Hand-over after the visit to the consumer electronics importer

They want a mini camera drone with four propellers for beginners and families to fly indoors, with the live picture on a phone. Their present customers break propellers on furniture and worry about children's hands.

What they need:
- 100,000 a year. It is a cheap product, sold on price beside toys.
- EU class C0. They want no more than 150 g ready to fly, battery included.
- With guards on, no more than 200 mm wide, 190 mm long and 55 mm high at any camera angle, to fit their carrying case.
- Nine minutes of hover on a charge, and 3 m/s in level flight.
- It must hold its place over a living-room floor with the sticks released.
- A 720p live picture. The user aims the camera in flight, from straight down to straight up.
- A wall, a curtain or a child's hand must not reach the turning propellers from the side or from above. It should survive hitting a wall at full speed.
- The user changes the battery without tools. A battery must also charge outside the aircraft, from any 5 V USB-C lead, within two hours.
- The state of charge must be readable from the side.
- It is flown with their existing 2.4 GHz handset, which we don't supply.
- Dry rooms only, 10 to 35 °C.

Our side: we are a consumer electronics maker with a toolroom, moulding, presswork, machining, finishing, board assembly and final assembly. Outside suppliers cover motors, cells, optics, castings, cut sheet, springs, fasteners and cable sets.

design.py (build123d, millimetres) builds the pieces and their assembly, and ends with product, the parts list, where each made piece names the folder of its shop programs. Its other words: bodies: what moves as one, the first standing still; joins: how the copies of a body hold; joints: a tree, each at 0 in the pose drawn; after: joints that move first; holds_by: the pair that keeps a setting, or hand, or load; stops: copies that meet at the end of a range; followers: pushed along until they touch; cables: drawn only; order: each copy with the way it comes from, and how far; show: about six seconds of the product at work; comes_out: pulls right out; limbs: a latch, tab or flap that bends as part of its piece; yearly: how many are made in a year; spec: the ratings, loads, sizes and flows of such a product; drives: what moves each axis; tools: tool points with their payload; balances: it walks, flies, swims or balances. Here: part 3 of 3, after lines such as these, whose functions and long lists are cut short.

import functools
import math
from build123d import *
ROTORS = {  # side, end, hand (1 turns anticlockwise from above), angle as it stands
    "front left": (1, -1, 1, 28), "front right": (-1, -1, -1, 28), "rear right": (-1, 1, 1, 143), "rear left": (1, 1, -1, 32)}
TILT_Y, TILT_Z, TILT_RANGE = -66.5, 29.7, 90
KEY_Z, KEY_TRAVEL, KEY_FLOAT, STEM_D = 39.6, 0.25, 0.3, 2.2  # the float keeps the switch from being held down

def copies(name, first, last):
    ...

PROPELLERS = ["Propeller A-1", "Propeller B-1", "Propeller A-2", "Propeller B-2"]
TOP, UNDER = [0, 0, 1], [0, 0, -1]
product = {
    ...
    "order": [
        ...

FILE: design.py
        {"group": "head", "steps": [
            {"put": ["Head front-1"]},
            {"put": ["Lens window-1"], "from": [0, -1, 0], "travel": 10},
            {"put": ["Lens ring-1"], "from": [0, -1, 0], "travel": 10},
            {"put": ["Camera module-1"], "from": [0, 1, 0], "travel": 20},
            {"group": "head rear", "steps": [{"put": ["Head rear-1"]}, {"put": ["Servo case-1", "Servo output-1"], "from": [0, -1, 0], "travel": 20}]},
            {"put": ["@head rear"], "from": [0, 1, 0], "travel": 20},
            {"put": copies("Shell screw", 16, 17), "from": [0, 1, 0], "travel": 20},
            {"put": ["Tilt key-1"], "from": [1, 0, 0], "travel": 10}]},
        {"put": ["@head"], "from": UNDER, "travel": 40},
        {"put": ["Shell screw-15"], "from": UNDER, "travel": 35},
        {"group": "belly", "steps": [
            {"put": ["Belly cover-1"]},
            {"put": ["Bay roof-1"], "from": TOP, "travel": 10},
            {"put": ["Flow module-1"], "from": TOP, "travel": 20},
            {"put": ["Video board-1"], "from": TOP, "travel": 20},
            {"put": copies("Shell screw", 13, 14), "from": TOP, "travel": 20}]},
        {"put": ["@belly"], "from": UNDER, "travel": 30},
        {"put": copies("Shell screw", 1, 6), "from": UNDER, "travel": 20},
        {"group": "pack", "steps": [
            {"put": ["Pack case-1"]},
            {"put": ["Cell-1", "Protection board-1", "Charge board-1", "Battery socket-1"], "from": TOP, "travel": 15},
            {"put": ["Cell thermistor-1"], "from": TOP, "travel": 15},
            {"put": ["Pack lid-1"], "from": TOP, "travel": 15}]},
        {"put": ["@pack"], "from": [0, 1, 0], "travel": 90},
        {"put": PROPELLERS, "from": TOP, "travel": 20},
        {"put": copies("Propeller screw", 1, 8), "from": TOP, "travel": 15},
        {"put": copies("Cage", 1, 2), "from": TOP, "travel": 15},
    ],
    "show": [
        {"move": {"key": KEY_TRAVEL}, "seconds": 0.3},
        {"move": {"key": 0}, "light": True, "seconds": 0.3},
        *[{"move": {**{f"{name} rotor": 360 * turns for name in ROTORS}, "camera tilt": tilt}, "seconds": seconds, "steady": True}
          for turns, tilt, seconds in ((2, 0, 1), (7, -TILT_RANGE, 1.5), (14, 40, 2.2), (16, 0, 0.8))],
    ],
    "spec": {"size": [180, 165, None], "grams": 121, "volts": 3.7, "watts": 24, "run_hours": 0.15},
}
